## Background
We supply plants that mould polycarbonate optical discs. They need a single-cavity injection mould tool for the 80 mm disc, to run in their 300 kN disc presses. The data comes from a nickel stamper that the plant makes for each title and changes often.

## Goals
- Disc as in ECMA-130 but smaller: 80 ± 0.2 mm across, hole 15.0 to 15.1 mm, no second operation. Thickness 1.2 ± 0.1 mm over the clamping area (26 to 33 mm across, flat on both sides) and from 44 mm outward.
- Cycle of 5 s or less.
- Disc and sprue stay on the moving half. The disc is lifted at least 2.5 mm off the cavity floor for the robot.
- Stamper changed in the press, with the mould open and with hand tools.
- No oil or grease on the disc.
- Manufacturing cost at most €15,000, at 40 moulds a year.

## Constraints
- Melt: 350 °C, up to 400 bar in the cavity. Shrinkage 0.6%.
- Platens: four M12 bolts a half on 280 × 140 mm. Fixed platen bore 60 H7, entered by 4 to 10 mm. Nozzle radius 10 mm, hole 3 mm.
- Behind the moving half: a 40 mm ram with 15 kN, and inside it an 8 mm rod with 500 N.
- Room centred on the axis: 470 mm wide, 260 mm high, fittings included. Shut height at most 240 mm.
- Mass at most 85 kg.
- Heat into each platen at most 400 W, with the mould at 120 °C and the platen at 40 °C.
- Supplies: water at 90 to 120 °C, 8 bar, 6 l/min a circuit; air at 5 bar; vacuum at 0.8 bar below atmosphere. Ports to ISO 7.
- Stampers: 0.3 mm thick, 117 mm outside, hole 35.42 mm.
- The halves must not go together the wrong way round, and must stay together when hoisted.

**Design reasoning**

## What the melt does to the mould
The cavity is 80.5 mm across, which shrinks by 0.6% to 80.0 mm. At 400 bar (40 N/mm²) the melt pushes with π/4 × 80.5² × 40 = 204 kN. The press's 300 kN holds that with about 96 kN left on the parting faces.

A shot weighs about 8 g. Cooling it from 350 to 110 °C every 5 s takes 8 × 1.9 × 240 / 5 = 730 W. Shared by two mirrors, that warms 6 l/min of water by less than 1 K, so the path from disc to water matters more than the flow.

## Choices that set the layout

| Question | Chosen | Rejected, and why |
|---|---|---|
| Centre hole | Punch cuts it while the mould is shut | Fixed core pin: the gate's remains need trimming, a second operation |
| Centring the halves | 10° taper between two outer rings, after two pillars | Pillars alone: 0.04 mm of play is 0.02 a side, more than the punch's clearance |
| Releasing the stamper's centre | Geared nut, turned from the mould's end | Screws in the face: they would mark the clamping area. Screws from behind: the mould must leave the press |
| Cooling | Groove in each mirror's back | Straight drillings: they can't follow a round cavity at even depth |
| Ejector drive | Air piston inside the die plate | Ejector box: two 15 mm plates and 4 mm of travel add 34 mm, and 30 are left |

Water leaves at the ends and air at the top. A water elbow on top would reach 95 + 56.5 = 151.5 mm above the axis, where 130 are free.

The outer rings are 200 mm wide and the intermediate plate 260, against 296 for the die plates. At full width they would add about 11 kg, pass 85 kg and cover the platen bolts.

## Cutting a 15 mm hole
The punch is 15.142 mm across and the gate insert's bore 15.18. With a 1 µm coat the punch has 0.018 mm a side. Between them lie five ground seats with 0.004 of play and two slides with 0.006 once coated: (5 × 0.004 + 2 × 0.006) / 2 = 0.016 mm. The taper adds none, as it seats when the rings' faces meet. That holds cold and without run-out, which has yet to be added. Over 100 K the H13 rings outgrow the 440C mirrors by about 0.015 mm on 150, which in two halves adds up to 0.015 a side. So the punch may touch when hot: before release the rings need a steel that grows as the mirrors do, such as hardened 420.

While the cavity fills, the punch stands 0.3 mm short of the insert, and that ring gap is the gate. Then the ram drives it 1 mm. It enters the insert by 0.7 mm and cuts. The slug is 1.8 mm thick, thicker than the disc, so it is still soft and gives way up the sprue.

The ejector sleeve around the punch waits 0.5 mm behind the floor. The punch's neck pushes it flush in the last 0.5 mm, which packs the hole's edge. Punch and sleeve together face π/4 × 20² × 40 = 12.6 kN. Return air and spring add 0.8 kN, and shearing the gate's π × 15.15 × 0.3 = 14 mm² about 0.9 even if cold. That makes 14.3 kN, so the 15 kN ram suffices. A 22 mm sleeve would need 15.2 kN for the melt alone.

Air then drives the sleeve 3.5 mm in all, 3 mm past the floor. The press's rod pushes a pin that frees the sprue from an undercut in the punch's tip.

## Holding and changing the stamper
Vacuum keeps the stamper flat. A screwed outer holder forms the disc's rim and centres on a cone of the moving mirror. In the middle, a keyed inner holder has a claw 0.3 mm high, from 33.8 to 36.6 mm across. Inside it the holder is flush with the stamper, so the clamping area stays flat.

A nut with an M30 × 1.5 thread draws the holder in. It carries 28 helical teeth and is turned by a 9-tooth pinion on a rod that ends in an 8 mm hexagon. Undoing 4.5 mm of thread takes 3 × 28/9 = 9.3 turns. A ratchet and pawl stop the rod from running back.

## Heat, gas and air
The mirrors' grooves are 6.35 mm wide and 9 deep, which leaves 7 mm of steel to the moving face and 7.5 to the fixed one. Back plates with O-rings close them. Sprue bush and punch have their own circuits.

Gas leaves at the rim through a 0.02 mm slit. Ring slits of 0.015 mm blow the disc free in both halves.

Each die plate has 5 mm of glass laminate behind it: 0.3 × 0.052 × 80 / 0.005 = 250 W. At 3 mm the sheet alone would pass 416 W.

## Materials and processes at 40 a year
No die or pattern pays at this volume, so pieces are cut from stock or simple forged rings. The cost aim decides the plates: pre-hardened steel needs no heat treatment or second grinding. Full hardness is kept for faces that slide, cut or are polished.

| Pieces | Material | Process and what it asks |
|---|---|---|
| Die and intermediate plates | Stainless 420, pre-hardened | Milled, gun-drilled, ground; straight waterways |
| Back plates, inner holder | Stainless 420 | Turned, ground |
| Gate insert, sprue bush | Stainless 420 | Turned, hardened, ground; sprue spark-eroded, widening towards the cavity |
| Mirrors | 440C, titanium nitride | Turned, hardened, lapped; groove open to the back |
| Punch, ejector sleeve | 440C, DLC coat | Turned, hardened, ground to match; short lands. The coat lets them run dry |
| Outer rings, outer holder, stationary sleeve | H13 | Turned, hardened, ground |
| Drive block, ejector rod | P20 | Turned pre-hardened |
| Pillars, bushes, lock gear and rod | 16MnCr5 | Turned, case-hardened; gear and rod hobbed, with run-out for the cutter |
| Ratchet, pawl | 42CrMo4 | Hardened, wire-cut; through outlines |
| Rod and gear bushes | CuSn12 | Turned |
| Punch core | Stainless 303 | Turned, fluted |
| Locating ring, rear cover | C45 | Turned |
| Strap, pipe clamps | C45 | Sawn from flat bar |
| Trial stamper | Nickel 200 | Cut, lapped, polished |
| Insulating sheets | G10 | Routed |

Bought: screws, dowels, keys, circlips, ejector pin, fluoroelastomer O-rings, pipes, elbows and push-in fittings.

## Order of assembly
1. Fixed half: pillars, outer ring, back plate, mirror, gate insert, sprue bush, locating ring, pipes, insulation.
2. Moving half: bushes, outer ring, back plate, mirror, lock gear and rod.
3. From behind: both sleeves, die plate, punch with its core and drive block, cover, insulation.
4. From the front: stamper, inner holder, outer holder.
5. Pipes and fittings, leak test, slow closing, strap.

## Check against the brief

| Target | Verdict |
|---|---|
| Disc 80 ± 0.2 mm | Met: 80.0 |
| Hole 15.0 to 15.1 mm | Met at the 0.6% shrinkage given: 15.05 from the punch, 15.09 from the insert's bore |
| Thickness and clamping area | Met: 1.19 mm; flat from 25 to 33.6 mm across |
| Cycle 5 s | To be tested |
| Disc lifted 2.5 mm, on the moving half | Lift met: 3.0; staying there to be tested |
| Stamper change in the press | Met: all fastenings reached from the open side and one end |
| No oil on the disc | To be tested; cavity slides run dry and O-rings shut off the greased gear. The plant's release air must be oil-free, which is still to be asked |
| €15,000 | Not costed; served by pre-hardened plates, stock material and bought parts |
| 300 kN clamp | Met in the steel: 33 N/mm² on about 9,000 mm² of parting face. The sheet's creep round the platen bore is to be tested |
| Platen, nozzle and ram | Platen and ram met: ring enters 7 mm. Nozzle open: seat radius 11 suits it, but the sprue's 3.1 mm mouth barely clears its 3 mm hole and must widen to about 3.5 |
| Room 470 × 260 mm | Met: 425 wide; 117 above and 95 below the axis |
| Shut height 240 mm | Met: 210 |
| Mass 85 kg | Met: about 76 |
| 400 W into each platen | To be tested: 250 W through the sheet; bolts and locating ring add to it |
| Water at 8 bar | To be tested for leaks |
| One way round; hoisted as one | Met: one pillar is offset by 3 mm, so halves turned the wrong way sit 3 mm off centre and the taper can't enter; a strap joins the halves, and all 750 N on one M6 screw is 37 N/mm² of shear, against about 120 for the softest stainless class |

Weak spots, of which the punch's clearance and the laminate stay open:
- The punch has only 0.002 mm a side beyond its fits, and that only cold. The nested pieces are ground to match and can't be swapped singly.
- The inner holder's shoulder passes 22 kN through about 93 mm², or 240 N/mm², on pre-hardened steel. The nut's pull makes it about 270, against a yield of about 650.
- The 36 kN on gate insert and sprue bush reaches the platen through a narrow band of the locating ring and sheet, just outside the 60 mm bore: about 150 N/mm² on the laminate if the flange spreads none of it. Its creep at 120 °C must be worked out, and the collar widened if it is too much.
- The claw leaves a 0.3 mm groove in the disc, outside the clamping area.
- Only 1.5 mm of plate remains outside each platen bolt hole.
- The sliding pieces come out from behind, so their service takes the mould out of the press.

design.py (build123d, millimetres) builds the pieces and their assembly, and ends with product, the parts list, where each made piece names the folder of its shop programs. Its other words: bodies: what moves as one, the first standing still; joins: how the copies of a body hold; joints: a tree, each at 0 in the pose drawn; after: joints that move first; holds_by: the pair that keeps a setting, or hand, or load; loose: taken away before the rest moves; flexible: thin and springy; stops: copies that meet at the end of a range; couples: gears, screws, belts and cables; springs: their two ends; order: each copy with the way it comes from, and how far; show: about six seconds of the product at work; comes_out: pulls right out; prop: only held or worked on; part_of: the larger machine; yearly: how many are made in a year; spec: the ratings, loads, sizes and flows of such a product; turn: leaves its place by turning; lead: screwed in along its way; tolerances: datums, sizes and fits that matter, by piece. Part 1 of 2:

FILE: design.py
"""Single-cavity injection mould for 80 mm optical discs, shut and strapped for transport."""
from collections import namedtuple
from math import acos, cos, degrees, hypot, pi, radians, sin, tan

from build123d import *


# The mould's frame: u along the plates, v up, w along the axis from the moving platen to the nozzle.
FRONT, REAR, TOP, BOTTOM, FAR, NEAR = (0, 0, 1), (0, 0, -1), (0, 1, 0), (0, -1, 0), (1, 0, 0), (-1, 0, 0)

# Major diameter, pitch, tap drill; R: pipe threads to ISO 7
THREADS = {"M4": (4, 0.7, 3.3), "M5": (5, 0.8, 4.2), "M6": (6, 1, 5), "M8": (8, 1.25, 6.8), "M8x1": (8, 1, 7),
           "M10": (10, 1.5, 8.5), "M12": (12, 1.75, 10.2), "M16": (16, 2, 14), "M20x1.5": (20, 1.5, 18.5),
           "M30x1.5": (30, 1.5, 28.5), "R1/8": (9.73, 0.907, 8.8), "R1/4": (13.16, 1.337, 11.8), "R3/8": (16.66, 1.337, 15)}

Holes = namedtuple("Holes", "name side places d depth thread tapped cbore csink flat reamed",
                   defaults=(None, 0, None, 0, False, False))
Slots = namedtuple("Slots", "name side runs width depth radius")
# Steps are (diameter, z of the end), cones also give their last diameter; grooves are (diameter, z, width)
Turned = namedtuple("Turned", "outside inside grooves sharp", defaults=((), (), ()))


def polar(radius, angle):
    return radius * cos(radians(angle)), radius * sin(radians(angle))


def corners(u, v):
    return [(u, v), (-u, v), (-u, -v), (u, -v)]


def level(points, z):
    return [(u, v, z) for u, v in points]


def tapped(name, side, places, thread, length, **more):
    _, pitch, core = THREADS[thread]
    return Holes(name, side, places, core, round(length + 2.5 * pitch), thread, length, **more)


def eye(name, side, places, thread, length):
    """A thread for an eyebolt, countersunk at its mouth."""
    return tapped(name, side, places, thread, length, csink=THREADS[thread][0] + 1.5)


def port(name, side, places, thread):
    return tapped(name, side, places, thread, 11, flat=True)


def seal_bore(d, end):
    return [(d, end - LEAD), (d, end, d + FLARE)]


def air_flutes(d, start, end):
    return [Slots("air flute", side, [[(side[0] * d / 2, 0, z) for z in (start, end)]], 3, 0.5, 1.3) for side in (NEAR, FAR)]


def pry_slots(side, z, depth, along, up=()):
    runs = [level([(u, s * (HALF + 5)), (u, s * (HALF - 14))], z) for s in (1, -1) for u in along]
    runs += [level([(s * (END + 5), v), (s * (END - 14), v)], z) for s in (1, -1) for v in up]
    return Slots("pry slots", side, runs, 20, depth, 5)


# Plates and outer rings
END, INTER_END, RING_END, HALF, CORNER, PLATE_EDGE = 148, 130, 100, 95, 1, 0.6
DIE_T, INTER_T, RING_T, FIXED_T, SHEET_T, BACK_T = 81, 29, 27, 36, 5, 10
INTER_W = DIE_T
RING_W = INTER_W + INTER_T
PARTING_W = RING_W + RING_T
FIXED_W = PARTING_W + RING_T
PLATEN_W = FIXED_W + FIXED_T
RING_D, RELIEF_R, WINDOW = 224, 24, (32, 6, 3)
SHEET_SIZE = (2 * END, 2 * HALF - 4)
TAPER_D, TAPER_H, TAPER_SLOPE = 170, 5.5, 2 * tan(radians(10))  # centring taper

# Cavity for a disc of 80 x 1.2 with a hole of 15, plus 0.6 % shrinkage
CAVITY_D, CAVITY_T, CUT_D, GATE_GAP = 80.5, 1.2, 15.15, 0.3
VENT = 0.02  # gas passes a slit of this width, melt doesn't
GATE_D = CUT_D + 0.03  # the coated punch cuts with 0.018 a side; all fits between it and this bore allow 0.016
MIRROR_D, MIRROR_T, MIRROR_RIM, BOSS_D, INSERT_D = 150, 16, 12, 118, 34
STAMPER_D, CENTRE_D, STAMPER_T = 117, 35.4, 0.3
STAMPER_HOLE = CENTRE_D + 0.02  # any stamper goes on any holder
MIRROR_W = RING_W + BACK_T
STAMPER_W = MIRROR_W + MIRROR_T
CAVITY_W = STAMPER_W + STAMPER_T
GATE_W = CAVITY_W + CAVITY_T
FIXED_MIRROR_T = FIXED_W - BACK_T - GATE_W

# Sliding pieces and stamper lock
PLAY, TIGHT, EDGE, ROOT = 0.03, 0.03, 0.4, 0.5
SNUG, SLIDE = 0.004, 0.008  # play of the seats and slides that centre punch and rim; each is ground to match its bore
LEAD = 1.2  # where an O-ring enters a bore, it has a lead-in of this length at 30 degrees
FLARE = 2 * LEAD * tan(radians(30))
OPEN_STROKE, PUNCH_STROKE, PACK_STROKE, SLEEVE_STROKE, PIN_STROKE, HOLDER_THREAD = 90, 1, 0.5, 3.5, 4, 4.5
COVER_D, COVER_T, NECK_D, CYLINDER_D, SPIGOT_D, FLANGE_D = 90, 10, 22, 44, 46, 54
FLANGE_W, PUNCH_W, SPRING_SEAT_W, PISTON_W, GUIDE_W, GEAR_W, GEAR_BUSH_W = 16, 40, 42, 65, 76, 86, 98.5
ROD_SEAT_W, PIN_W, CORE_W, PUNCH_DOWEL_V = 9, 14.1, PUNCH_W + 0.1, 26
PUNCH_L, PUNCH_HEAD, WELL = GATE_W - GATE_GAP - PUNCH_W, 19, 2.5
MODULE, TEETH, PINION_TEETH, HELIX, GEAR_T, BACKLASH, PRESSURE_ANGLE = 1, 28, 9, 45, 12.2, 0.1, 20
GEAR_D, PINION_D = (teeth * MODULE / cos(radians(HELIX)) for teeth in (TEETH, PINION_TEETH))
WHEEL_W, PINION_LEAD, PINION_FROM, PINION_TO = GEAR_BUSH_W - GEAR_T - PLAY, pi * PINION_D / tan(radians(HELIX)), 14, 27
ROD_U, ROD_V, ROD_W, ROD_L, ROD_HEX, ROD_HEX_L = -20.5, (GEAR_D + PINION_D) / 2, 93, 178, 8, 9
RATCHET_U, CROSS_PIN_U = INTER_END + 0.5, INTER_END + 13
RATCHET_R, RATCHET_ROOT, RATCHET_TEETH, RATCHET_T = 10, 8, 12, 9
PAWL_V, PAWL_W, PAWL_T, PAWL_LIFT, PAWL_ARM, KNOB_AT = ROD_V - 17, ROD_W + 9, 9.8, 10, 10.5, (1.5, 17.5)
PAWL = [(-0.9, -16.95), (3, -16.95), (6, -2), (6, 21), (-3, 21), (-3, 6), (-6, 2), (-6, -2), (0.2, -11)]
PAWL_STOP = Vector(-4.5, 18).rotate(Axis.Z, PAWL_LIFT)
PAWL_SPRING_AT = (INTER_END + 5, PAWL_V - PAWL_ARM, DIE_T - 3)
KEY, KEY_L, CORE_KEY_U, HOLDER_KEY_L, KEY_V, KEY_Z = 3, 10, 7.5, 8, -13.9, 22
# Springs: wire, outside diameter, active coils, free length, fitted length
PUNCH_SPRING, PIN_SPRING, PAWL_SPRING = (4, 56, 2.5, 50, 26), (1, 8, 8, 29, 23), (0.7, 7, 10, 29, 22.5)

# Water, air and vacuum
RISER_U, WATER_V, MOVING_WATER_W, FIXED_WATER_W, PUNCH_WATER_W, SPRUE_WATER_W = 8, -28, 95, 176, 52, 187
FIXED_WATERWAY_W = FIXED_WATER_W - 3  # it passes under the gate insert's collar
RETURN_PORT, TEST_PORT, EJECT_PORT = (-36, HALF, 71), (0, HALF, 72), (55, HALF, 66)
RELEASE_PORT, VACUUM_PORT, TAPER_PORT, BLOW_PORT = (11, HALF, 98), (40, HALF, 96), (35, HALF, 154), (-35, HALF, 175)
RETURN_PLUG, BLOW_PLUG, SPARE_PORT = (-END, 32, 74.5), (-END, 28, 171), (-30, HALF, 156)
EJECT_PLUG = (END, 15, EJECT_PORT[2])
WATER_AT, VACUUM_AT = [(-RISER_U, WATER_V), (RISER_U, WATER_V)], (VACUUM_PORT[0], 40)
RELEASE_AT, BLOW_AT, TAPER_AIR_V = (RELEASE_PORT[0], 42), (-22, BLOW_PLUG[1]), 73.5
WATER_RINGS, WATER_WIDE, WATER_DEEP, WATER_ROOT = (27.5, 37.5), 6.35, 9, 0.76
VACUUM_R, VACUUM_WIDE, VACUUM_DEEP = hypot(*VACUUM_AT), 2, 0.5
SEAL_WIDE, SEAL_DEEP, SEAL_INNER_R, SEAL_OUTER_R = 2.65, 1.5, 22, 49  # grooves for 2 mm cord

# Fastenings
GUIDE_U, GUIDE_V, GUIDE_OFFSET = 100, 70, 3  # one pillar is offset, so the halves shut only one way round
GUIDES, PLATE_DOWELS = [(GUIDE_U, GUIDE_V), (-GUIDE_U - GUIDE_OFFSET, -GUIDE_V)], corners(GUIDE_U, GUIDE_V)[1::2]
BOLT_U, BOLT_V, BOLT_HOLE = 140, 70, 13  # M12 on the platen's grid of 70
PLATEN_BOLTS, SHEET_SCREWS, RING_SCREWS = corners(BOLT_U, BOLT_V), corners(BOLT_U, 86), corners(94.5, 38)
PLATE_SCREWS, RING_DOWELS, LOCATING_SCREWS = corners(70, 62), corners(55, 80)[1::2], corners(33, 19)
MIRROR_SCREWS = [polar(67, a) for a in range(45, 360, 90)]
HOLDER_SCREWS = [polar(67, a) for a in range(0, 360, 90)]
HANDLE_THREADS = [polar(67, a) for a in (20, 200)]
COVER_SCREWS = [polar(38, a) for a in range(45, 360, 90)]
PLATE_CBORE, RING_CBORE, SMALL_CBORE, DOWEL_HOLE = (17.5, 14), (14, 9), (9.5, 5.5), (8, 10.8)
INTER_CBORE, FIXED_CBORE, DRIVE_CBORE = (11, 7), (11, 14), (11, 9)
KEY_HOLE = 7.5  # a key reaches the moving mirror's screws from behind; undone, they jack the mirror out
STRAP, STRAP_V, STRAP_W = (161, 15, 9), 86, (31, 172)
CLAMP, CLAMP_V, CLAMP_SCREW_V, PIPE_D = (16, 30, 7), 5.5, 14.5, 10  # the bar shuts the pipe into its channel
CLAMP_U, CLAMP_W = END - CLAMP[0] / 2, SPRUE_WATER_W + PIPE_D / 2
NAMEPLATE, NAMEPLATE_U, NAMEPLATE_W = (48, 15, 40), -119, 39.5  # length, width, rivet pitch
DATA_PLATE, DATA_PLATE_V, DATA_PLATE_W, LABEL_T = (35, 11, 27), (18, -18), 118, 0.76
NAMEPLATE_RIVETS = [(NAMEPLATE_U, HALF, NAMEPLATE_W + s * NAMEPLATE[2] / 2) for s in (1, -1)]
DATA_RIVETS = [(-RING_END, v + s * DATA_PLATE[2] / 2, DATA_PLATE_W) for v in DATA_PLATE_V for s in (1, -1)]
SPRUE_W, LOCATING_W, NOZZLE_R, SPRUE_L = GATE_W + 1.5, PLATEN_W - 6, 11, 41  # for a nozzle of R10
BUSH_W, PILLAR_W, PILLAR_SEAT = RING_W - 28.5, RING_W - 27, 20


def local(w, *points):
    """Points of the mould's frame, as seen from a piece that starts at w."""
    return [(u, v, z - w) for u, v, z in points]


def above(feed, w, aside=0):
    """The floor of a port in the top face, where its drilling starts."""
    return feed[0] + aside, HALF - 13, w


# Moving die plate: rooms for cover, punch spring, punch head and neck, and the ejector cylinder
PUNCH_STOP_W, CYLINDER_W = PUNCH_W + PUNCH_HEAD + PUNCH_STROKE, GUIDE_W - 1
DIE_BORE = [(COVER_D, COVER_T), (62, SPRING_SEAT_W), (46, PUNCH_STOP_W),
            (NECK_D + FLARE, PUNCH_STOP_W + LEAD, NECK_D), (NECK_D, PISTON_W),
            *seal_bore(CYLINDER_D, CYLINDER_W), *seal_bore(SPIGOT_D, DIE_T)]
DIE_SLOTS = [
    pry_slots(REAR, 0, 1.5, (-102, -51, 0, 51, 102), (-39, 0, 39)),
    Slots("bolt head notches", FRONT, [level([(u * INTER_END, v * 81), (u * (END + 9), v * 81)], DIE_T)
                                       for u, v in corners(1, 1)], 46, 14, 5),
    Slots("sensor lead channel", FRONT, [level([(-END - 8, -9), (-40, -9)], DIE_T)], 24, 6, 7)]
DIE_HOLES = [
    Holes("plate screws", REAR, level(PLATE_SCREWS, 0), 11, DIE_T, cbore=PLATE_CBORE),
    Holes("platen bolts", FRONT, level(PLATEN_BOLTS, DIE_T - 14), BOLT_HOLE, DIE_T - 14, flat=True),
    *[Holes("key holes", side, level(MIRROR_SCREWS, z), KEY_HOLE, DIE_T / 2 + 1) for side, z in ((REAR, 0), (FRONT, DIE_T))],
    Holes("dowels", FRONT, level(PLATE_DOWELS, DIE_T), *DOWEL_HOLE, reamed=True),
    Holes("pawl spring seat", FRONT, level([PAWL_SPRING_AT[:2]], DIE_T), 7.5, 3, flat=True),
    tapped("cover screws", REAR, level(COVER_SCREWS, COVER_T), "M5", 10),
    tapped("sheet screws", REAR, level(SHEET_SCREWS, 0), "M4", 9),
    eye("lifting thread", TOP, [(0, HALF, 39)], "M12", 22),
    eye("lifting bar thread", TOP, [(0, HALF, 16)], "M10", 16),
    tapped("hose clip threads", TOP, [(-55, HALF, 65.5), (55, HALF, 19.5)], "M4", 8),
    Holes("nameplate rivets", TOP, NAMEPLATE_RIVETS, 2, 5),
    tapped("strap screw", NEAR, [(-END, STRAP_V, STRAP_W[0])], "M6", 13),
    port("ejector air ports", TOP, [RETURN_PORT, TEST_PORT, EJECT_PORT], "R1/4"),
    port("return air plug", NEAR, [RETURN_PLUG], "M8x1"),
    port("eject air plug", FAR, [EJECT_PLUG], "M8x1"),
    Holes("return air gallery", NEAR, [RETURN_PLUG], 5, END + 3),
    Holes("return air feed", TOP, [above(RETURN_PORT, RETURN_PLUG[2])], 3, 50),
    Holes("return air inlet", TOP, [above(TEST_PORT, GUIDE_W - 0.5)], 3, 60),
    Holes("eject air gallery", FAR, [EJECT_PLUG], 3.5, END - 13),
    Holes("eject air feed", TOP, [above(EJECT_PORT, EJECT_PLUG[2], 2)], 3, 67),
    *[hole for side in (NEAR, FAR) for hole in (
        eye("handling thread", side, [(side[0] * END, 0, 25)], "M16", 20),
        Holes("punch pipe passage", side, [(side[0] * END, 0, PUNCH_WATER_W + PUNCH_STROKE / 2)], 14.5, END - 20,
              cbore=(25, 20), flat=True))]]

# Intermediate plate: seat of the stationary sleeve, gear room, passage for the inner holder
INTER_BORE, BUSH_D = [(FLANGE_D, 3.1), (44, 22.5), (31.6, INTER_T)], 32
CIRCLIP_D, CIRCLIP_ROOM = 30.3, (43, 5)
ROD_BUSH_L = 16
OUTER_BUSH_U, INNER_BUSH_U = INTER_END - ROD_BUSH_L, ROD_U - 0.7
ROD_MOUTH, ROD_BORE = (local(INTER_W, (u, ROD_V, ROD_W)) for u in (INTER_END, OUTER_BUSH_U))
INTER_SLOTS = [
    pry_slots(REAR, 0, 1.5, (-90, -25, 25, 90)),
    Slots("release air groove", FRONT, [level([(11.5, 44), (3, 11.5)], INTER_T)], 4, 2, 1.9),
    Slots("keyway", FRONT, [level([(0, KEY_V - KEY - 1.5), (0, KEY_V + 1)], INTER_T)], KEY + 0.1, 7, 1.3)]
INTER_HOLES = [
    Holes("mirror screws", REAR, level(MIRROR_SCREWS, 0), 6.6, INTER_T, cbore=INTER_CBORE),
    tapped("plate screws", REAR, level(PLATE_SCREWS, 0), "M10", 16),
    Holes("plate dowels", REAR, level(PLATE_DOWELS, 0), *DOWEL_HOLE, reamed=True),
    Holes("ring dowels", FRONT, level(RING_DOWELS, INTER_T), *DOWEL_HOLE, reamed=True),
    tapped("ring screws", FRONT, level(RING_SCREWS, INTER_T), "M8", 14),
    Holes("water risers", FRONT, level(WATER_AT, INTER_T), 5.5, RING_W - MOVING_WATER_W + 2),
    Holes("release air riser", FRONT, level([RELEASE_AT], INTER_T), 3.5, 14),
    Holes("vacuum riser", FRONT, level([VACUUM_AT], INTER_T), 3.5, 16),
    port("release air port", TOP, local(INTER_W, RELEASE_PORT), "R1/4"),
    port("vacuum port", TOP, local(INTER_W, VACUUM_PORT), "R1/8"),
    Holes("release air feed", TOP, local(INTER_W, RELEASE_PORT), 3, HALF - RELEASE_AT[1]),
    Holes("vacuum feed", TOP, local(INTER_W, VACUUM_PORT), 3, HALF - VACUUM_AT[1]),
    eye("handling thread", NEAR, [(-INTER_END, 0, INTER_T / 2)], "M16", 20),
    Holes("lock rod bore", FAR, ROD_BORE, 14, OUTER_BUSH_U - INNER_BUSH_U, cbore=(15.5, OUTER_BUSH_U + 13), flat=True,
          reamed=True),
    tapped("outer bush seat", FAR, ROD_MOUTH, "M20x1.5", 12.7, flat=True),
    tapped("pawl pivot", FAR, local(INTER_W, (INTER_END, PAWL_V, PAWL_W)), "M5", 11),
    Holes("pawl stop", FAR, local(INTER_W, (INTER_END, PAWL_V - PAWL_STOP.Y, PAWL_W + PAWL_STOP.X)), 3, 10),
    *[hole for side in (NEAR, FAR) for mouth in [local(INTER_W, (side[0] * INTER_END, WATER_V, MOVING_WATER_W))]
      for hole in (port("water port", side, mouth, "R3/8"), Holes("waterway", side, mouth, 6, INTER_END - RISER_U + 1))]]

# Fixed die plate: passage and seat of the gate insert, seat of the locating ring
PILLAR_D, BARREL_D, COLLAR_D = 25, 44, 64
FIXED_BORE = [(INSERT_D + 0.2, 6), (BARREL_D, 16), (COLLAR_D, LOCATING_W - FIXED_W), (COVER_D, FIXED_T)]
FIXED_SLOTS = [
    pry_slots(FRONT, FIXED_T, 2, (-107, -56, 56, 107)),
    Slots("pipe channel", FRONT, [level([(-END - 8, 0), (END + 8, 0)], FIXED_T)], PIPE_D + 0.5, PLATEN_W - CLAMP_W + PIPE_D, 5),
    Slots("pipe clamp seats", FRONT, [level([(s * (END + 6), CLAMP_V), (s * (END - 21), CLAMP_V)], FIXED_T)
                                      for s in (1, -1)], CLAMP[1] + 1, PLATEN_W - CLAMP_W, 5),
    Slots("bolt head pockets", REAR, [level([(u * 128, v), (u * (END + 8), v)], 0) for u, v in corners(1, BOLT_V)], 22, 11, 7),
    Slots("release air groove", REAR, [level([(-23.5, 30), (-7.5, 9.5)], 0)], 4, 2, 1.9)]
FIXED_HOLES = [
    Holes("mirror screws", FRONT, level(MIRROR_SCREWS, FIXED_T), 6.6, FIXED_T, cbore=FIXED_CBORE),
    Holes("platen bolts", FRONT, level(PLATEN_BOLTS, FIXED_T), BOLT_HOLE, FIXED_T - 10),
    Holes("pillar screws", FRONT, level(GUIDES, FIXED_T), 8.5, FIXED_T - PILLAR_SEAT, cbore=RING_CBORE),
    tapped("locating ring screws", FRONT, level(LOCATING_SCREWS, LOCATING_W - FIXED_W), "M5", 8),
    tapped("sheet screws", FRONT, level(SHEET_SCREWS, FIXED_T), "M4", 9),
    tapped("pipe clamp screws", FRONT, [(s * CLAMP_U, CLAMP_SCREW_V, CLAMP_W - FIXED_W) for s in (1, -1)], "M4", 8),
    Holes("ring dowels", REAR, level(RING_DOWELS, 0), *DOWEL_HOLE, reamed=True),
    tapped("ring screws", REAR, level(RING_SCREWS, 0), "M8", 14),
    Holes("water risers", REAR, level(WATER_AT, 0), 5.5, FIXED_WATERWAY_W - FIXED_W + 2),
    Holes("release air riser", REAR, level([BLOW_AT], 0), 3.5, BLOW_PLUG[2] - FIXED_W),
    port("release air port", TOP, local(FIXED_W, BLOW_PORT), "R1/4"),
    port("release air plug", NEAR, local(FIXED_W, BLOW_PLUG), "M8x1"),
    Holes("release air gallery", NEAR, local(FIXED_W, BLOW_PLUG), 5, END - 19),
    Holes("release air feed", TOP, local(FIXED_W, above(BLOW_PORT, BLOW_PLUG[2])), 3, 54),
    eye("lifting thread", TOP, [(0, HALF, FIXED_T / 2)], "M12", 22),
    tapped("thermocouple well", TOP, [(25, HALF, 22)], "M12", 16),
    tapped("strap screw", NEAR, local(FIXED_W, (-END, STRAP_V, STRAP_W[1])), "M6", 13),
    *[hole for side in (NEAR, FAR) for hole in (
        port("water port", side, local(FIXED_W, (side[0] * END, WATER_V, FIXED_WATER_W)), "R3/8"),
        Holes("waterway", side, local(FIXED_W, (side[0] * END, WATER_V, FIXED_WATERWAY_W)), 6, END - RISER_U + 1),
        eye("handling threads", side, [(side[0] * END, v, FIXED_T / 2) for v in (45, -45)], "M12", 16))]]

# Outer rings; their tapers are ground as a pair, to seat without play as the faces meet
MOVING_RING = Turned([(RING_D, RING_T), (TAPER_D, RING_T + TAPER_H, TAPER_D - TAPER_H * TAPER_SLOPE)],
                     [(MIRROR_D, RING_T + TAPER_H)], sharp=[0, RING_T])
FIXED_RING = Turned([(RING_D, RING_T)], [(TAPER_D, TAPER_H + 1, TAPER_D - (TAPER_H + 1) * TAPER_SLOPE), (MIRROR_D, RING_T)],
                    sharp=[0, RING_T])
VENT_ANGLE, VENT_Z = 129, 22
MOVING_RING_HOLES = [
    Holes("ring screws", FRONT, level(RING_SCREWS, RING_T), 8.5, RING_T, cbore=RING_CBORE),
    Holes("dowels", REAR, level(RING_DOWELS, 0), *DOWEL_HOLE, reamed=True),
    Holes("gas vent", (*polar(1, VENT_ANGLE), 0), level([polar(RING_D / 2, VENT_ANGLE)], VENT_Z), 6, 38),
    Holes("data plate rivets", NEAR, local(RING_W, *DATA_RIVETS), 2, 5),
    tapped("sensor thread", NEAR, [(RELIEF_R - RING_END, 75, VENT_Z)], "M4", 4, cbore=(7, 1.5))]
FIXED_RING_HOLES = [
    Holes("ring screws", REAR, level(RING_SCREWS, 0), 8.5, RING_T, cbore=RING_CBORE),
    Holes("dowels", FRONT, level(RING_DOWELS, RING_T), *DOWEL_HOLE, reamed=True),
    # Air blows dust off the centring taper as the mould shuts, and sweeps the melt's gas out by the windows
    Holes("taper air outlets", REAR, [(p[0], TAPER_AIR_V, TAPER_H + 1) for p in (TAPER_PORT, SPARE_PORT)], 3.5, 15),
    port("taper air port", TOP, local(PARTING_W, TAPER_PORT), "R1/4"),
    tapped("spare port", TOP, local(PARTING_W, SPARE_PORT), "R1/8", 13, cbore=(11, 2), flat=True),
    Holes("taper air feeds", TOP, local(PARTING_W, TAPER_PORT, SPARE_PORT), 3, HALF - TAPER_AIR_V),
    eye("lifting thread", TOP, [(0, HALF, 18.5)], "M10", 11)]

# Mirrors, their back plates and the stamper holders
BACK_PLATE = Turned([(MIRROR_D - 0.2, BACK_T)], [(CENTRE_D + 0.4, BACK_T)])
BACK_GROOVES = [(FRONT, BACK_T, SEAL_INNER_R), (FRONT, BACK_T, SEAL_OUTER_R), (REAR, 0, SEAL_OUTER_R)]
BACK_HOLES = [
    Holes("mirror screws", REAR, level(MIRROR_SCREWS, 0), 6.6, BACK_T),
    Holes("water crossings", REAR, level(WATER_AT, 0), 6, BACK_T, cbore=(11, SEAL_DEEP)),
    Holes("vacuum crossing", REAR, level([VACUUM_AT], 0), 3, BACK_T, cbore=(8, SEAL_DEEP)),
    Holes("vacuum seal seat", FRONT, level([VACUUM_AT], BACK_T), 8, SEAL_DEEP, flat=True)]
SEAT_D = BOSS_D + (MIRROR_T - MIRROR_RIM) * TAPER_SLOPE
MOVING_MIRROR = Turned([(MIRROR_D - SNUG, MIRROR_RIM), (SEAT_D, MIRROR_T, BOSS_D)], [(38.7, SEAL_WIDE), (CENTRE_D, MIRROR_T)],
                       sharp=[MIRROR_T])  # the seal in its bore keeps release air from under the stamper
# The fixed mirror's nose and the outer holder's mouth are cones, so they stay apart until the taper has centred the halves
NOSE_D = CAVITY_D - 2 * VENT
FIXED_MIRROR = Turned([(MIRROR_D - SNUG, MIRROR_RIM), (NOSE_D + (FIXED_MIRROR_T - MIRROR_RIM) * TAPER_SLOPE, FIXED_MIRROR_T, NOSE_D)],
                      [(INSERT_D + 1, 5), (INSERT_D, FIXED_MIRROR_T)], sharp=[FIXED_MIRROR_T])
FIXED_MIRROR_HOLES = [tapped("mirror screws", REAR, level(MIRROR_SCREWS, 0), "M6", MIRROR_RIM + 2)]
MOVING_MIRROR_HOLES = FIXED_MIRROR_HOLES + [
    tapped("holder screws", REAR, level(HOLDER_SCREWS, 0), "M5", MIRROR_RIM + 2),
    Holes("vacuum hole", REAR, level([VACUUM_AT], 0), 1.5, MIRROR_T)]
# The outer holder seats on the cone of the moving mirror's boss; two handles screw into it, and jack it off
OUTER_HOLDER_T, MOUTH, RECESS = 9.5, 4, MIRROR_T - MIRROR_RIM + STAMPER_T + VENT
OUTER_HOLDER = Turned([(MIRROR_D - 1, OUTER_HOLDER_T)],
                      [(SEAT_D + 1, ROOT, SEAT_D - ROOT * TAPER_SLOPE),
                       (SEAT_D - ROOT * TAPER_SLOPE, RECESS, SEAT_D - RECESS * TAPER_SLOPE), (CAVITY_D, OUTER_HOLDER_T - MOUTH),
                       (CAVITY_D, OUTER_HOLDER_T, CAVITY_D + MOUTH * TAPER_SLOPE)], sharp=[RECESS])
OUTER_HOLDER_HOLES = [Holes("screws", FRONT, level(HOLDER_SCREWS, OUTER_HOLDER_T), 5.5, OUTER_HOLDER_T, cbore=SMALL_CBORE),
                      tapped("handle threads", FRONT, level(HANDLE_THREADS, OUTER_HOLDER_T), "M5", OUTER_HOLDER_T + 2)]
# The inner holder's face is flush with the stamper over the disc's clamping area (26 to 33 across, ECMA-130).
# Only its claw stands proud, outside that area.
HOLDER_L, SHOULDER_D, CLAW_FOOT, CLAW_CREST, CLAW_D, CLAW_H = CAVITY_W - GEAR_W, 34.6, 33.8, 34.4, 36.6, 0.3
SHOULDER_Z, CLAW_Z, CLAW_TOP = RING_W - GEAR_W, HOLDER_L + VENT, HOLDER_L + CLAW_H
# Its shoulder passes the melt's thrust to the intermediate plate, so the claw stays clear of the stamper.
# Its end keeps the stationary sleeve back, and is ground to meet it with 0.01 of play at most.
INNER_HOLDER = Turned([(30, HOLDER_THREAD + 3), (30.85, SHOULDER_Z), (SHOULDER_D - 0.3, SHOULDER_Z + 1, SHOULDER_D),
                       (SHOULDER_D, 32), (SHOULDER_D, 33.5, CENTRE_D - SNUG), (CENTRE_D - SNUG, CLAW_Z), (CLAW_D, CLAW_TOP)],
                      [(25.4, 36), (25, HOLDER_L), (CLAW_FOOT, CLAW_TOP, CLAW_CREST)],
                      [(28, HOLDER_THREAD, 3), (28.6, 9.5, 2)], [HOLDER_L, CLAW_Z, CLAW_TOP])
# The key is tight in its seat (P9), and has entered the plate's keyway before the nut takes hold
INNER_HOLDER_SLOTS = [Slots("key seat", BOTTOM, [[(0, -SHOULDER_D / 2, KEY_Z + s * HOLDER_KEY_L / 2) for s in (-1, 1)]],
                            KEY - 0.02, SHOULDER_D / 2 + KEY_V, 1.48)]
# Release air enters the holder here; O-rings inside and outside the lock gear's hub shut it off from the greased gear room
INNER_HOLDER_HOLES = [Holes("release air hole", BOTTOM, [(0, -SHOULDER_D / 2, 30)], 3, 5)]

# Sleeves, punch and sprue ejector; their lengths and the inner holder's are ground to suit the stack
GUIDE_L, EJECTOR_L, SLIT_L = CAVITY_W - GUIDE_W, CAVITY_W - PACK_STROKE - PISTON_W, 2
# The mirror centres the nest through the inner holder. Air passes the seat in two flutes, to a ring groove behind the slit.
STATIONARY_SLEEVE = Turned([(SPIGOT_D - 0.2, 5), (FLANGE_D - 0.2, 8), (36, GEAR_W - GUIDE_W), (25 - SNUG, GUIDE_L - SLIT_L - 1),
                            (25 - PLAY, GUIDE_L)],
                           [(20, GUIDE_L)], [(42.7, 1.3, SEAL_WIDE), (23.8, GUIDE_L - SLIT_L - 2, 2)], [GUIDE_L])
SLEEVE_SLOTS = air_flutes(25, GUIDE_L - 18, GUIDE_L - SLIT_L - 0.3)
# The ejector sleeve lies back while the cavity fills. Once the gate is cut, the punch's neck drives it flush,
# which packs the hole's edge. Both run dry on a DLC coat, and are relieved between two lands.
EJECTOR_SLEEVE = Turned([(28, 1.5), (CYLINDER_D - 0.2, GUIDE_W - SLEEVE_STROKE - PISTON_W), (20 - SLIDE, EJECTOR_L)],
                        [(CUT_D + 1.4, 0.7, CUT_D), (CUT_D, EJECTOR_L)],
                        [(40.7, 3, SEAL_WIDE), (18.4, 13, 1.5), (19.8, 28, 28)], [EJECTOR_L])
NECK_Z = PISTON_W - PUNCH_W - PUNCH_STROKE + PACK_STROKE
PUNCH = Turned([(44, PUNCH_HEAD), (NECK_D - 0.2, NECK_Z), (CUT_D - SLIDE, PUNCH_L)],
               [(20, 4.1), (12, 17), (12, 19, 11), (11, 88), (4, PUNCH_L - WELL), (4, PUNCH_L - WELL + 0.5, 4.4), (4.4, PUNCH_L, 4)],
               [(18.7, 20.7, SEAL_WIDE), (CUT_D - 0.2, 45, 37)], [88, PUNCH_L])
DRIVE_SCREWS = [(0, 14.5), (0, -14.5)]
PUNCH_HOLES = [tapped("drive block screws", REAR, level(DRIVE_SCREWS, 0), "M6", 11),
               *[hole for side in (NEAR, FAR) for mouth in [[(side[0] * 22, 0, PUNCH_WATER_W - PUNCH_W)]]
                 for hole in (port("water port", side, mouth, "R1/8"), Holes("waterway", side, mouth, 5, 18))]]
# The drive block traps the core's head, and a key across the joint keeps the flutes in line with the ports
PUNCH_SLOTS = [Slots("key seat", REAR, [level([(CORE_KEY_U - 1.3, 0), (CORE_KEY_U + KEY_L + 1.3, 0)], 0)], KEY, KEY + 0.1, 1.3)]
PUNCH_CORE = Turned([(19.9, 4), (11.88, 16.7), (11.88, 18.7, 10.88), (10.88, 86)], [(4.3, 86)],
                    [(8.7, 5, SEAL_WIDE), (7.5, 75, 5), (7.7, 81.5, SEAL_WIDE)])
CORE_SLOTS = [Slots("water flute", side, [[(side[0] * 6, 0, z) for z in (9.5, 79)]], 5, 2.25, 2.4)
              for side in (NEAR, FAR)] + PUNCH_SLOTS
DRIVE_BLOCK = Turned([(43.8, COVER_T), (60, FLANGE_W), (44, PUNCH_W)], [(10, ROD_SEAT_W), (14, PUNCH_W)])
# A dowel in the rear cover keeps the punch from turning, and so its pipes clear of their passages
DRIVE_HOLES = [Holes("screws", REAR, level(DRIVE_SCREWS, 0), 6.6, PUNCH_W, cbore=DRIVE_CBORE),
               Holes("dowel", REAR, [(0, PUNCH_DOWEL_V, COVER_T)], 4.3, FLANGE_W - COVER_T + 1)]
EJECTOR_ROD = Turned([(9.7, ROD_SEAT_W), (13.9, CORE_W - PIN_STROKE)], [(0, PIN_W), (9, CORE_W - PIN_STROKE)],
                     sharp=[PIN_W])
REAR_COVER = Turned([(COVER_D - 0.1, COVER_T)], [(44, COVER_T)])
COVER_HOLES = [Holes("screws", REAR, level(COVER_SCREWS, 0), 5.5, COVER_T, cbore=SMALL_CBORE),
               Holes("dowel", REAR, [(0, PUNCH_DOWEL_V, 0)], 4, COVER_T + 1, reamed=True)]

# Gate insert and sprue bush, with the water jacket between them
GATE_INSERT = Turned([(INSERT_D - PLAY, SLIT_L + 1), (INSERT_D - SNUG, 32.5), (BARREL_D - 0.2, 42.8),
                      (COLLAR_D - 0.2, LOCATING_W - GATE_W), (42, 60.3)],
                     [(GATE_D, 4.7), (GATE_D, 5, 17), *seal_bore(22, 36.5), *seal_bore(34, 60.3)],
                     [(30.9, 29, SEAL_WIDE), (32.8, SLIT_L, 2)], [0, 5])
GATE_SLOTS = air_flutes(INSERT_D, SLIT_L + 0.3, 15)
SPRUE_PIN_AT, SPRUE_PIN_L = (0, 14, GATE_W + 36.5), 6  # it keeps the flutes in line with the ports
# The pin's hole is wet, and stops short of the gate seal's groove
GATE_HOLES = [Holes("sprue bush pin", FRONT, local(GATE_W, SPRUE_PIN_AT), 3, SPRUE_PIN_L / 2),
              *[hole for side in (NEAR, FAR) for mouth in [[(side[0] * COLLAR_D / 2, 0, SPRUE_WATER_W - GATE_W)]]
                for hole in (port("water port", side, mouth, "R1/8"), Holes("waterway", side, mouth, 6, 17))]]
SPRUE_HOLES = [Holes("pin", REAR, local(SPRUE_W, SPRUE_PIN_AT), 3.6, 4)]
# The sprue is polished and tapers 1.5 degrees a side. The slug before it is thicker than the disc,
# so it is still molten at the cut, and gives way up the sprue.
SPRUE_BUSH = Turned([(GATE_D - PLAY, 4), (21.94, 35), (33.94, 59)], [(5.3, SPRUE_L + 1.5, 3), (22, 59)],
                    [(18.7, 5.5, SEAL_WIDE), (14, 10.5, 6), (30.7, 54.3, SEAL_WIDE)], [0, SPRUE_L + 1.5])
SPRUE_SLOTS = [Slots("water flute", side, [[(side[0] * 17, 0, z) for z in ends]], 7, depth, 3.4)
               for side in (NEAR, FAR) for ends, depth in (((30.5, 51.5), 3), ((11.5, 38), 10))]
# Mould ring 60 f8, for a platen bore of 60 H7. The gate insert's collar is wider than that bore, so the melt's thrust
# goes straight through the ring's flange to the platen. Collar and sprue bush are ground until they bear on the ring.
LOCATING_RING = Turned([(COVER_D - 0.05, 6), (59.95, 18)], [(42.4, 4), (26, 6), (26, 18, 55)])
LOCATING_HOLES = [Holes("screws", FRONT, level(LOCATING_SCREWS, 6), 5.5, 6, csink=11.6)]

# Stamper lock
LOCK_GEAR = Turned([(GEAR_D + 2 * MODULE, GEAR_T), (34.9, 17)], [(30, HOLDER_THREAD), (31, 15.8), (31, 17, 32)],
                   [(33.4, 14, 1.5)], [0, GEAR_T])
GEAR_BUSH = Turned([(41, 1.5, 44 + 2 * TIGHT), (44 + 2 * TIGHT, 5)], [(35, 5)])  # its bevel clears the pinion
TIP_D, SHANK_D = PINION_D + 2 * MODULE, 15
LOCK_ROD = Turned([(5.92, 7.5), (10.2, PINION_FROM), (TIP_D, PINION_TO + 1), (TIP_D, PINION_TO + 3, SHANK_D),
                   (SHANK_D, OUTER_BUSH_U - ROD_U - 0.2), (9.95, ROD_L)], grooves=[(10.2, PINION_TO, 20)])
INNER_ROD_BUSH = Turned([(12.2, 1.6, 14 + TIGHT), (14 + TIGHT, 8)], [(6, 8)])  # its nose finds the seat
# The outer bush takes the pinion's thrust, so it is screwed in; locking the stamper tightens it
OUTER_ROD_BUSH = Turned([(18, 4), (20, ROD_BUSH_L)], [(10, ROD_BUSH_L)], sharp=[4])
ROD_BUSH_SLOTS = [Slots("driver slot", FRONT, [level([(-12, 0), (12, 0)], ROD_BUSH_L)], 3, 2, 1.3)]
ROD_HOLES = [Holes("cross pin", TOP, [(0, 5, CROSS_PIN_U - ROD_U)], 3, 11)]
RATCHET = Turned([(2 * RATCHET_R, RATCHET_T), (16, 16)], [(10, 16)], sharp=[RATCHET_T])
RATCHET_HOLES = [Holes("cross pin", TOP, [(0, 8, CROSS_PIN_U - RATCHET_U)], 3, 17)]
PAWL_HOLES = [Holes("pivot", FRONT, [(0, 0, PAWL_T)], 6, PAWL_T, reamed=True),
              Holes("knob", FRONT, level([KNOB_AT], PAWL_T), THREADS["M4"][2], PAWL_T, "M4", PAWL_T + 1.5),
              Holes("spring seat", NEAR, [(-3, PAWL_ARM, PAWL_T / 2)], 7.5, 1.5, flat=True)]

# Guides; a bush closes by most of its interference when it is pressed in
PILLAR_NOSE = PILLAR_D - PLAY - TIGHT
GUIDE_PILLAR = Turned([(PILLAR_D - 2, 4, PILLAR_NOSE), (PILLAR_NOSE, 32.5), (40, FIXED_W - PILLAR_W),
                       (PILLAR_D + TIGHT, FIXED_W - PILLAR_W + PILLAR_SEAT)],
                      grooves=[(PILLAR_D - 1, z, 1.5) for z in (10, 17, 24)])  # grease grooves
PILLAR_HOLES = [tapped("screw", FRONT, [(0, 0, FIXED_W - PILLAR_W + PILLAR_SEAT)], "M8", 16)]
GUIDE_BUSH = Turned([(BUSH_D + TIGHT, RING_W - BUSH_W), (40, 33.5)], [(PILLAR_D, 33.5)], [(CIRCLIP_D, 2.8, 1.6)])

# Insulation, strap and pipe clamp
RAM_HOLE_D, SHEET_CORNER, RING_HOLE_D = 50, 3, 60.5
RING_NOTCH = [Holes("notch", FRONT, [(0, RING_HOLE_D / 2, SHEET_T)], 5, SHEET_T, flat=True)]
KEY_HOLES = [Holes("key holes", FRONT, level(MIRROR_SCREWS, SHEET_T), KEY_HOLE, SHEET_T, flat=True)]
SHEET_HOLES = [Holes("platen bolts", FRONT, level(PLATEN_BOLTS, SHEET_T), BOLT_HOLE, SHEET_T, flat=True),
               Holes("screws", FRONT, level(SHEET_SCREWS, SHEET_T), 4.5, SHEET_T, csink=9.4, flat=True)]
STRAP_HOLES = [Holes("screws", FRONT, [(w - sum(STRAP_W) / 2, 0, STRAP[2]) for w in STRAP_W], 6.6, STRAP[2])]
CLAMP_HOLES = [Holes("screw", FRONT, [(0, CLAMP_SCREW_V - CLAMP_V, CLAMP[2])], 4.5, CLAMP[2], csink=9.4)]
SUNK = 0.2  # countersunk heads lie this far under the face

# Bought fittings
PUNCH_PIPE_U, PUNCH_PIPE_L, SPRUE_PIPE_U, SPRUE_PIPE_L, SCREWED_IN = 14, 147, 25, 132, 7
UP = (Align.CENTER, Align.CENTER, Align.MIN)
DOWN = (Align.CENTER, Align.CENTER, Align.MAX)


# ---------------------------------------------------------------- features
def contour(steps):
    """Radius and z along a row of steps."""
    points, z = [], 0
    for d, end, *cone in steps:
        points += [(d / 2, z), ((cone[0] if cone else d) / 2, end)]
        z = end
    return list(dict.fromkeys(points))


def half_section(piece):
    """A turned piece as (radius, z, is a root). Square edges are chamfered and roots rounded, unless they stay sharp."""
    points = contour(piece.outside) + contour(piece.inside or [(0, piece.outside[-1][1])])[::-1]
    section = []
    for before, point, after in zip(points[-1:] + points, points, points[1:] + points[:1]):
        back, ahead = Vector(before) - point, Vector(after) - point
        eased = point[0] > 3 and point[1] not in piece.sharp and min(back.length, ahead.length) > 0.9
        turn = ahead.normalized().cross(back.normalized()).Z * eased
        if turn > 0.999:
            section += [(p.X, p.Y, False) for p in (way.normalized() * EDGE + point for way in (back, ahead))]
        else:
            section.append((*point, turn < -0.999))
    return section


def facing(point, side):
    """A place whose z points to that side and whose y points up, where it can."""
    across = FAR if side in (TOP, BOTTOM) else Vector(TOP).cross(Vector(side))
    return Plane(point, across, side).location


def drill(rows):
    """Cuts holes into the piece that is being built."""
    for hole in rows:
        with Locations(*[facing(point, hole.side) for point in hole.places]):
            Cylinder(hole.d / 2, hole.depth, align=DOWN, mode=Mode.SUBTRACT)
            if not hole.flat:
                with Locations((0, 0, -hole.depth)):
                    Cone(0, hole.d / 2, hole.d / 2 * tan(radians(20)), align=DOWN, mode=Mode.SUBTRACT)
            if hole.thread:
                Cylinder(THREADS[hole.thread][0] / 2, hole.tapped, align=DOWN, mode=Mode.SUBTRACT)
            if hole.cbore:
                Cylinder(hole.cbore[0] / 2, hole.cbore[1], align=DOWN, mode=Mode.SUBTRACT)
            if hole.csink:
                Cone(0, hole.csink / 2, hole.csink / 2, align=DOWN, mode=Mode.SUBTRACT)


def slot(rows):
    """Cuts slots and pockets into the piece that is being built."""
    for row in rows:
        for start, end in row.runs:
            run = Vector(end) - start
            with BuildSketch(Plane(run / 2 + start, run, row.side)) as pocket:
                RectangleRounded(run.length, row.width, row.radius)
            extrude(pocket.sketch, -row.depth, mode=Mode.SUBTRACT)


def turned(piece, holes=(), slots=()):
    section = half_section(piece)
    with BuildPart() as part:
        with BuildSketch(Plane.XZ) as profile:
            Polygon(*[(r, z) for r, z, _ in section], align=None)
            for r, z, root in section:
                if root:
                    fillet(profile.vertices().sort_by_distance((r, z))[0], ROOT)
            for d, z, width in piece.grooves:
                with Locations((d / 2, z)):
                    Rectangle(d, width, align=Align.MIN, mode=Mode.SUBTRACT)
        revolve(axis=Axis.Z)
        slot(slots)
        drill(holes)
    return part.part


def plate_outline(end):
    with BuildSketch() as outline:
        Rectangle(2 * end, 2 * HALF)
        chamfer(outline.vertices(), CORNER)
    return outline.sketch


def plate(end, thickness, bore, slots, holes):
    wall = [(r, z) for r, z, _ in half_section(Turned([(2 * end, thickness)], bore)) if r < HALF]
    with BuildPart() as part:
        extrude(plate_outline(end), thickness)
        chamfer(part.edges().filter_by(Plane.XY), PLATE_EDGE)
        with BuildSketch(Plane.XZ):
            Polygon((0, thickness), *wall, (0, 0), align=None)
        revolve(axis=Axis.Z, mode=Mode.SUBTRACT)
        slot(slots)
        drill(holes)
    return part.part


def ring_outline():
    with BuildSketch() as outline:
        Rectangle(2 * RING_END, 2 * HALF)
        with Locations(*corners(GUIDE_U, GUIDE_V + RELIEF_R)):
            SlotOverall(4 * RELIEF_R, 2 * RELIEF_R, rotation=90, mode=Mode.SUBTRACT)
    return outline.sketch


def water_path():
    """A mirror's groove: up the inner ring from one port, back round the outer ring, and down to the other port."""
    (inner, outer), turn = WATER_RINGS, 18
    with BuildLine() as path:
        rise = ThreePointArc(WATER_AT[0], (-inner, 0), polar(inner, 90 + turn))
        bend = TangentArc(rise @ 1, polar(outer, 90 + turn), tangent=rise % 1)
        ThreePointArc(bend @ 1, (-outer, 0), (0, -outer))
        mirror(about=Plane.YZ)
    return path.wire()


def cooled_mirror(piece, holes):
    with BuildPart() as part:
        add(turned(piece, holes))
        with BuildSketch():
            make_face(water_path().offset_2d(WATER_WIDE / 2).edges())
        extrude(amount=WATER_DEEP, dir=FRONT, mode=Mode.SUBTRACT)
        fillet(part.edges(Select.LAST).filter_by_position(Axis.Z, WATER_DEEP - 0.01, WATER_DEEP + 0.01), WATER_ROOT)
    return part.part


def helical_gear(blank, teeth, pitch_d, start, end, mesh_z):
    """Cuts left-hand involute teeth from start to end; at mesh_z a gap faces +y."""
    pitch_r, helix = pitch_d / 2, acos(teeth * MODULE / pitch_d)
    base_r = pitch_r / hypot(1, tan(radians(PRESSURE_ANGLE)) / cos(helix))

    def involute(r):
        angle = acos(min(1, base_r / r))
        return tan(angle) - angle

    half_gap = (pi * MODULE + 2 * BACKLASH) / (2 * teeth * MODULE)
    flank = [polar(r, degrees(half_gap + involute(r) - involute(pitch_r)))
             for r in (pitch_r + k * MODULE for k in (-1.25, -0.8, -0.4, 0, 0.6, 1.15))]
    with BuildSketch() as gap:
        with BuildLine():
            Spline(*flank)
            Line(flank[0], (pitch_r - 1.25 * MODULE, 0))
            Line(flank[-1], (pitch_r + 2 * MODULE, 0))
            mirror(about=Plane.XZ)
        make_face()
    twist = -degrees(tan(helix) / pitch_r)
    space = Solid.extrude_linear_with_rotation(gap.face(), (0, 0, 0), (0, 0, end - start), twist * (end - start))
    with BuildPart() as gear:
        add(blank)
        with Locations((0, 0, start)), PolarLocations(0, teeth, 90 - twist * (mesh_z - start)):
            add(space, mode=Mode.SUBTRACT)
    return gear.part


def ratchet_outline():
    return [polar(r, 360 * k / RATCHET_TEETH) for k in range(RATCHET_TEETH) for r in (RATCHET_R - 0.1, RATCHET_ROOT)]


def label(length, width, pitch):
    with BuildPart() as part:
        with BuildSketch():
            RectangleRounded(length, width, 0.5)
            with GridLocations(pitch, 0, 2, 1):
                Circle(1.1, mode=Mode.SUBTRACT)
        extrude(amount=LABEL_T)
    return part.part


def tube(outside, inside, length):
    with BuildPart() as part:
        Cylinder(outside / 2, length, align=UP)
        Hole(inside / 2)
    return part.part


def coil(wire, outside, coils, free, fitted):
    return tube(outside, outside - 2 * wire, fitted)


# ---------------------------------------------------------------- made pieces
def make_moving_die_plate():
    return plate(END, DIE_T, DIE_BORE, DIE_SLOTS, DIE_HOLES)


def make_intermediate_plate():
    with BuildPart() as part:
        add(plate(INTER_END, INTER_T, INTER_BORE, INTER_SLOTS, INTER_HOLES))
        with Locations(*level(GUIDES, INTER_T)):
            CounterSinkHole(BUSH_D / 2, BUSH_D / 2 + EDGE, counter_sink_angle=90)
        with Locations(*GUIDES):
            Cylinder(CIRCLIP_ROOM[0] / 2, CIRCLIP_ROOM[1], align=UP, mode=Mode.SUBTRACT)
    return part.part


def make_fixed_die_plate():
    with BuildPart() as part:
        add(plate(END, FIXED_T, FIXED_BORE, FIXED_SLOTS, FIXED_HOLES))
        with Locations(*[facing(place, REAR) for place in level(GUIDES, 0)]):
            CounterSinkHole(PILLAR_D / 2, PILLAR_D / 2 + EDGE, PILLAR_SEAT + 1, counter_sink_angle=90)
    return part.part


def make_moving_outer_ring():
    with BuildPart() as ring:
        add(turned(MOVING_RING))
        extrude(ring_outline(), RING_T + TAPER_H, mode=Mode.INTERSECT)
        drill(MOVING_RING_HOLES)
    return ring.part


def make_fixed_outer_ring():
    width, depth, radius = WINDOW
    with BuildPart() as ring:
        add(turned(FIXED_RING))
        extrude(ring_outline(), RING_T, mode=Mode.INTERSECT)
        with BuildSketch(Plane.YZ):  # gas leaves by a window in each side of the parting face
            RectangleRounded(width, 2 * depth, radius)
        extrude(amount=RING_END, both=True, mode=Mode.SUBTRACT)
        drill(FIXED_RING_HOLES)
    return ring.part


def make_moving_insulation():
    with BuildPart() as sheet:
        Box(*SHEET_SIZE, SHEET_T, align=UP)
        chamfer(sheet.edges().filter_by(Axis.Z), SHEET_CORNER)
        Hole(RAM_HOLE_D / 2)
        drill(SHEET_HOLES + KEY_HOLES)
    return sheet.part


def make_fixed_insulation():
    with BuildPart() as sheet:
        Box(*SHEET_SIZE, SHEET_T, align=UP)
        Hole(RING_HOLE_D / 2)
        drill(SHEET_HOLES + RING_NOTCH)
    return sheet.part


def make_back_plate():
    with BuildPart() as back:
        add(turned(BACK_PLATE, BACK_HOLES))
        for side, z, radius in BACK_GROOVES:
            with BuildSketch(facing((0, 0, z), side)):
                Circle(radius + SEAL_WIDE / 2)
                Circle(radius - SEAL_WIDE / 2, mode=Mode.SUBTRACT)
            extrude(amount=-SEAL_DEEP, mode=Mode.SUBTRACT)
    return back.part


def make_moving_mirror():
    with BuildPart() as part:
        add(cooled_mirror(MOVING_MIRROR, MOVING_MIRROR_HOLES))
        with BuildSketch(Plane.XY.offset(MIRROR_T)):  # vacuum groove under the stamper's rim
            Circle(VACUUM_R + VACUUM_WIDE / 2)
            Circle(VACUUM_R - VACUUM_WIDE / 2, mode=Mode.SUBTRACT)
        extrude(amount=-VACUUM_DEEP, mode=Mode.SUBTRACT)
    return part.part


def make_fixed_mirror():
    return cooled_mirror(FIXED_MIRROR, FIXED_MIRROR_HOLES)


def make_stamper():
    """The plain mirror stamper for trial shots; the disc plant masters each title's stamper to the same sizes."""
    return tube(STAMPER_D, STAMPER_HOLE, STAMPER_T)  # lapped from nickel sheet, not electroformed


def make_outer_holder():
    return turned(OUTER_HOLDER, OUTER_HOLDER_HOLES)


def make_inner_holder():
    return turned(INNER_HOLDER, INNER_HOLDER_HOLES, INNER_HOLDER_SLOTS)


def make_stationary_sleeve():
    return turned(STATIONARY_SLEEVE, slots=SLEEVE_SLOTS)


def make_ejector_sleeve():
    return turned(EJECTOR_SLEEVE)


def make_punch():
    return turned(PUNCH, PUNCH_HOLES, PUNCH_SLOTS)


def make_punch_core():
    return turned(PUNCH_CORE, slots=CORE_SLOTS)


def make_drive_block():
    return turned(DRIVE_BLOCK, DRIVE_HOLES)


def make_ejector_rod():
    return turned(EJECTOR_ROD)


def make_rear_cover():
    return turned(REAR_COVER, COVER_HOLES)


def make_gate_insert():
    return turned(GATE_INSERT, GATE_HOLES, GATE_SLOTS)


def make_sprue_bush():
    with BuildPart() as bush:
        add(turned(SPRUE_BUSH, SPRUE_HOLES, SPRUE_SLOTS))
        with Locations((0, 0, SPRUE_L)):  # nozzle seat
            Sphere(NOZZLE_R, arc_size2=-30, align=UP, mode=Mode.SUBTRACT)
    return bush.part


def make_locating_ring():
    return turned(LOCATING_RING, LOCATING_HOLES)


def make_guide_pillar():
    return turned(GUIDE_PILLAR, PILLAR_HOLES)


def make_guide_bush():
    return turned(GUIDE_BUSH)


def make_lock_gear():
    """Crossed helical wheel; its bore is the nut that draws the inner holder in."""
    return helical_gear(turned(LOCK_GEAR), TEETH, GEAR_D, 0, GEAR_T, ROD_W - WHEEL_W)


def make_gear_bush():
    return turned(GEAR_BUSH)


def make_lock_rod():
    """Helical pinion on a rod, with a hexagon for the setter's handle."""
    pinion = helical_gear(turned(LOCK_ROD, ROD_HOLES), PINION_TEETH, PINION_D, PINION_FROM - 1, PINION_TO + 1, -ROD_U)
    with BuildPart() as rod:
        add(pinion)
        with BuildSketch(Plane.XY.offset(ROD_L)):
            Circle(ROD_HEX)
            RegularPolygon(ROD_HEX / 2, 6, major_radius=False, mode=Mode.SUBTRACT)
        extrude(amount=-ROD_HEX_L, mode=Mode.SUBTRACT)
    return rod.part


def make_inner_rod_bush():
    return turned(INNER_ROD_BUSH)


def make_outer_rod_bush():
    return turned(OUTER_ROD_BUSH, slots=ROD_BUSH_SLOTS)

def make_ratchet():
    with BuildPart() as ratchet:
        add(turned(RATCHET, RATCHET_HOLES))
        with BuildSketch():
            Circle(RATCHET_R + 1)
            Polygon(*ratchet_outline(), align=None, mode=Mode.SUBTRACT)
        extrude(amount=RATCHET_T, mode=Mode.SUBTRACT)
    return ratchet.part


def make_pawl():
    with BuildPart() as pawl:
        with BuildSketch() as outline:
            Polygon(*PAWL, align=None)
            fillet(outline.vertices().sort_by(Axis.Y)[2:], 2)
        extrude(amount=PAWL_T)
        drill(PAWL_HOLES)
    return pawl.part


def make_strap():
    with BuildPart() as strap:
        Box(*STRAP, align=UP)
        drill(STRAP_HOLES)
    return strap.part


def make_pipe_clamp():
    with BuildPart() as clamp:
        Box(*CLAMP, align=UP)
        drill(CLAMP_HOLES)
    return clamp.part


def make_nameplate():
    return label(*NAMEPLATE)


def make_data_plate():
    return label(*DATA_PLATE)


def make_punch_spring():
    return coil(*PUNCH_SPRING)


def make_pin_spring():
    return coil(*PIN_SPRING)


def make_pawl_spring():
    return coil(*PAWL_SPRING)
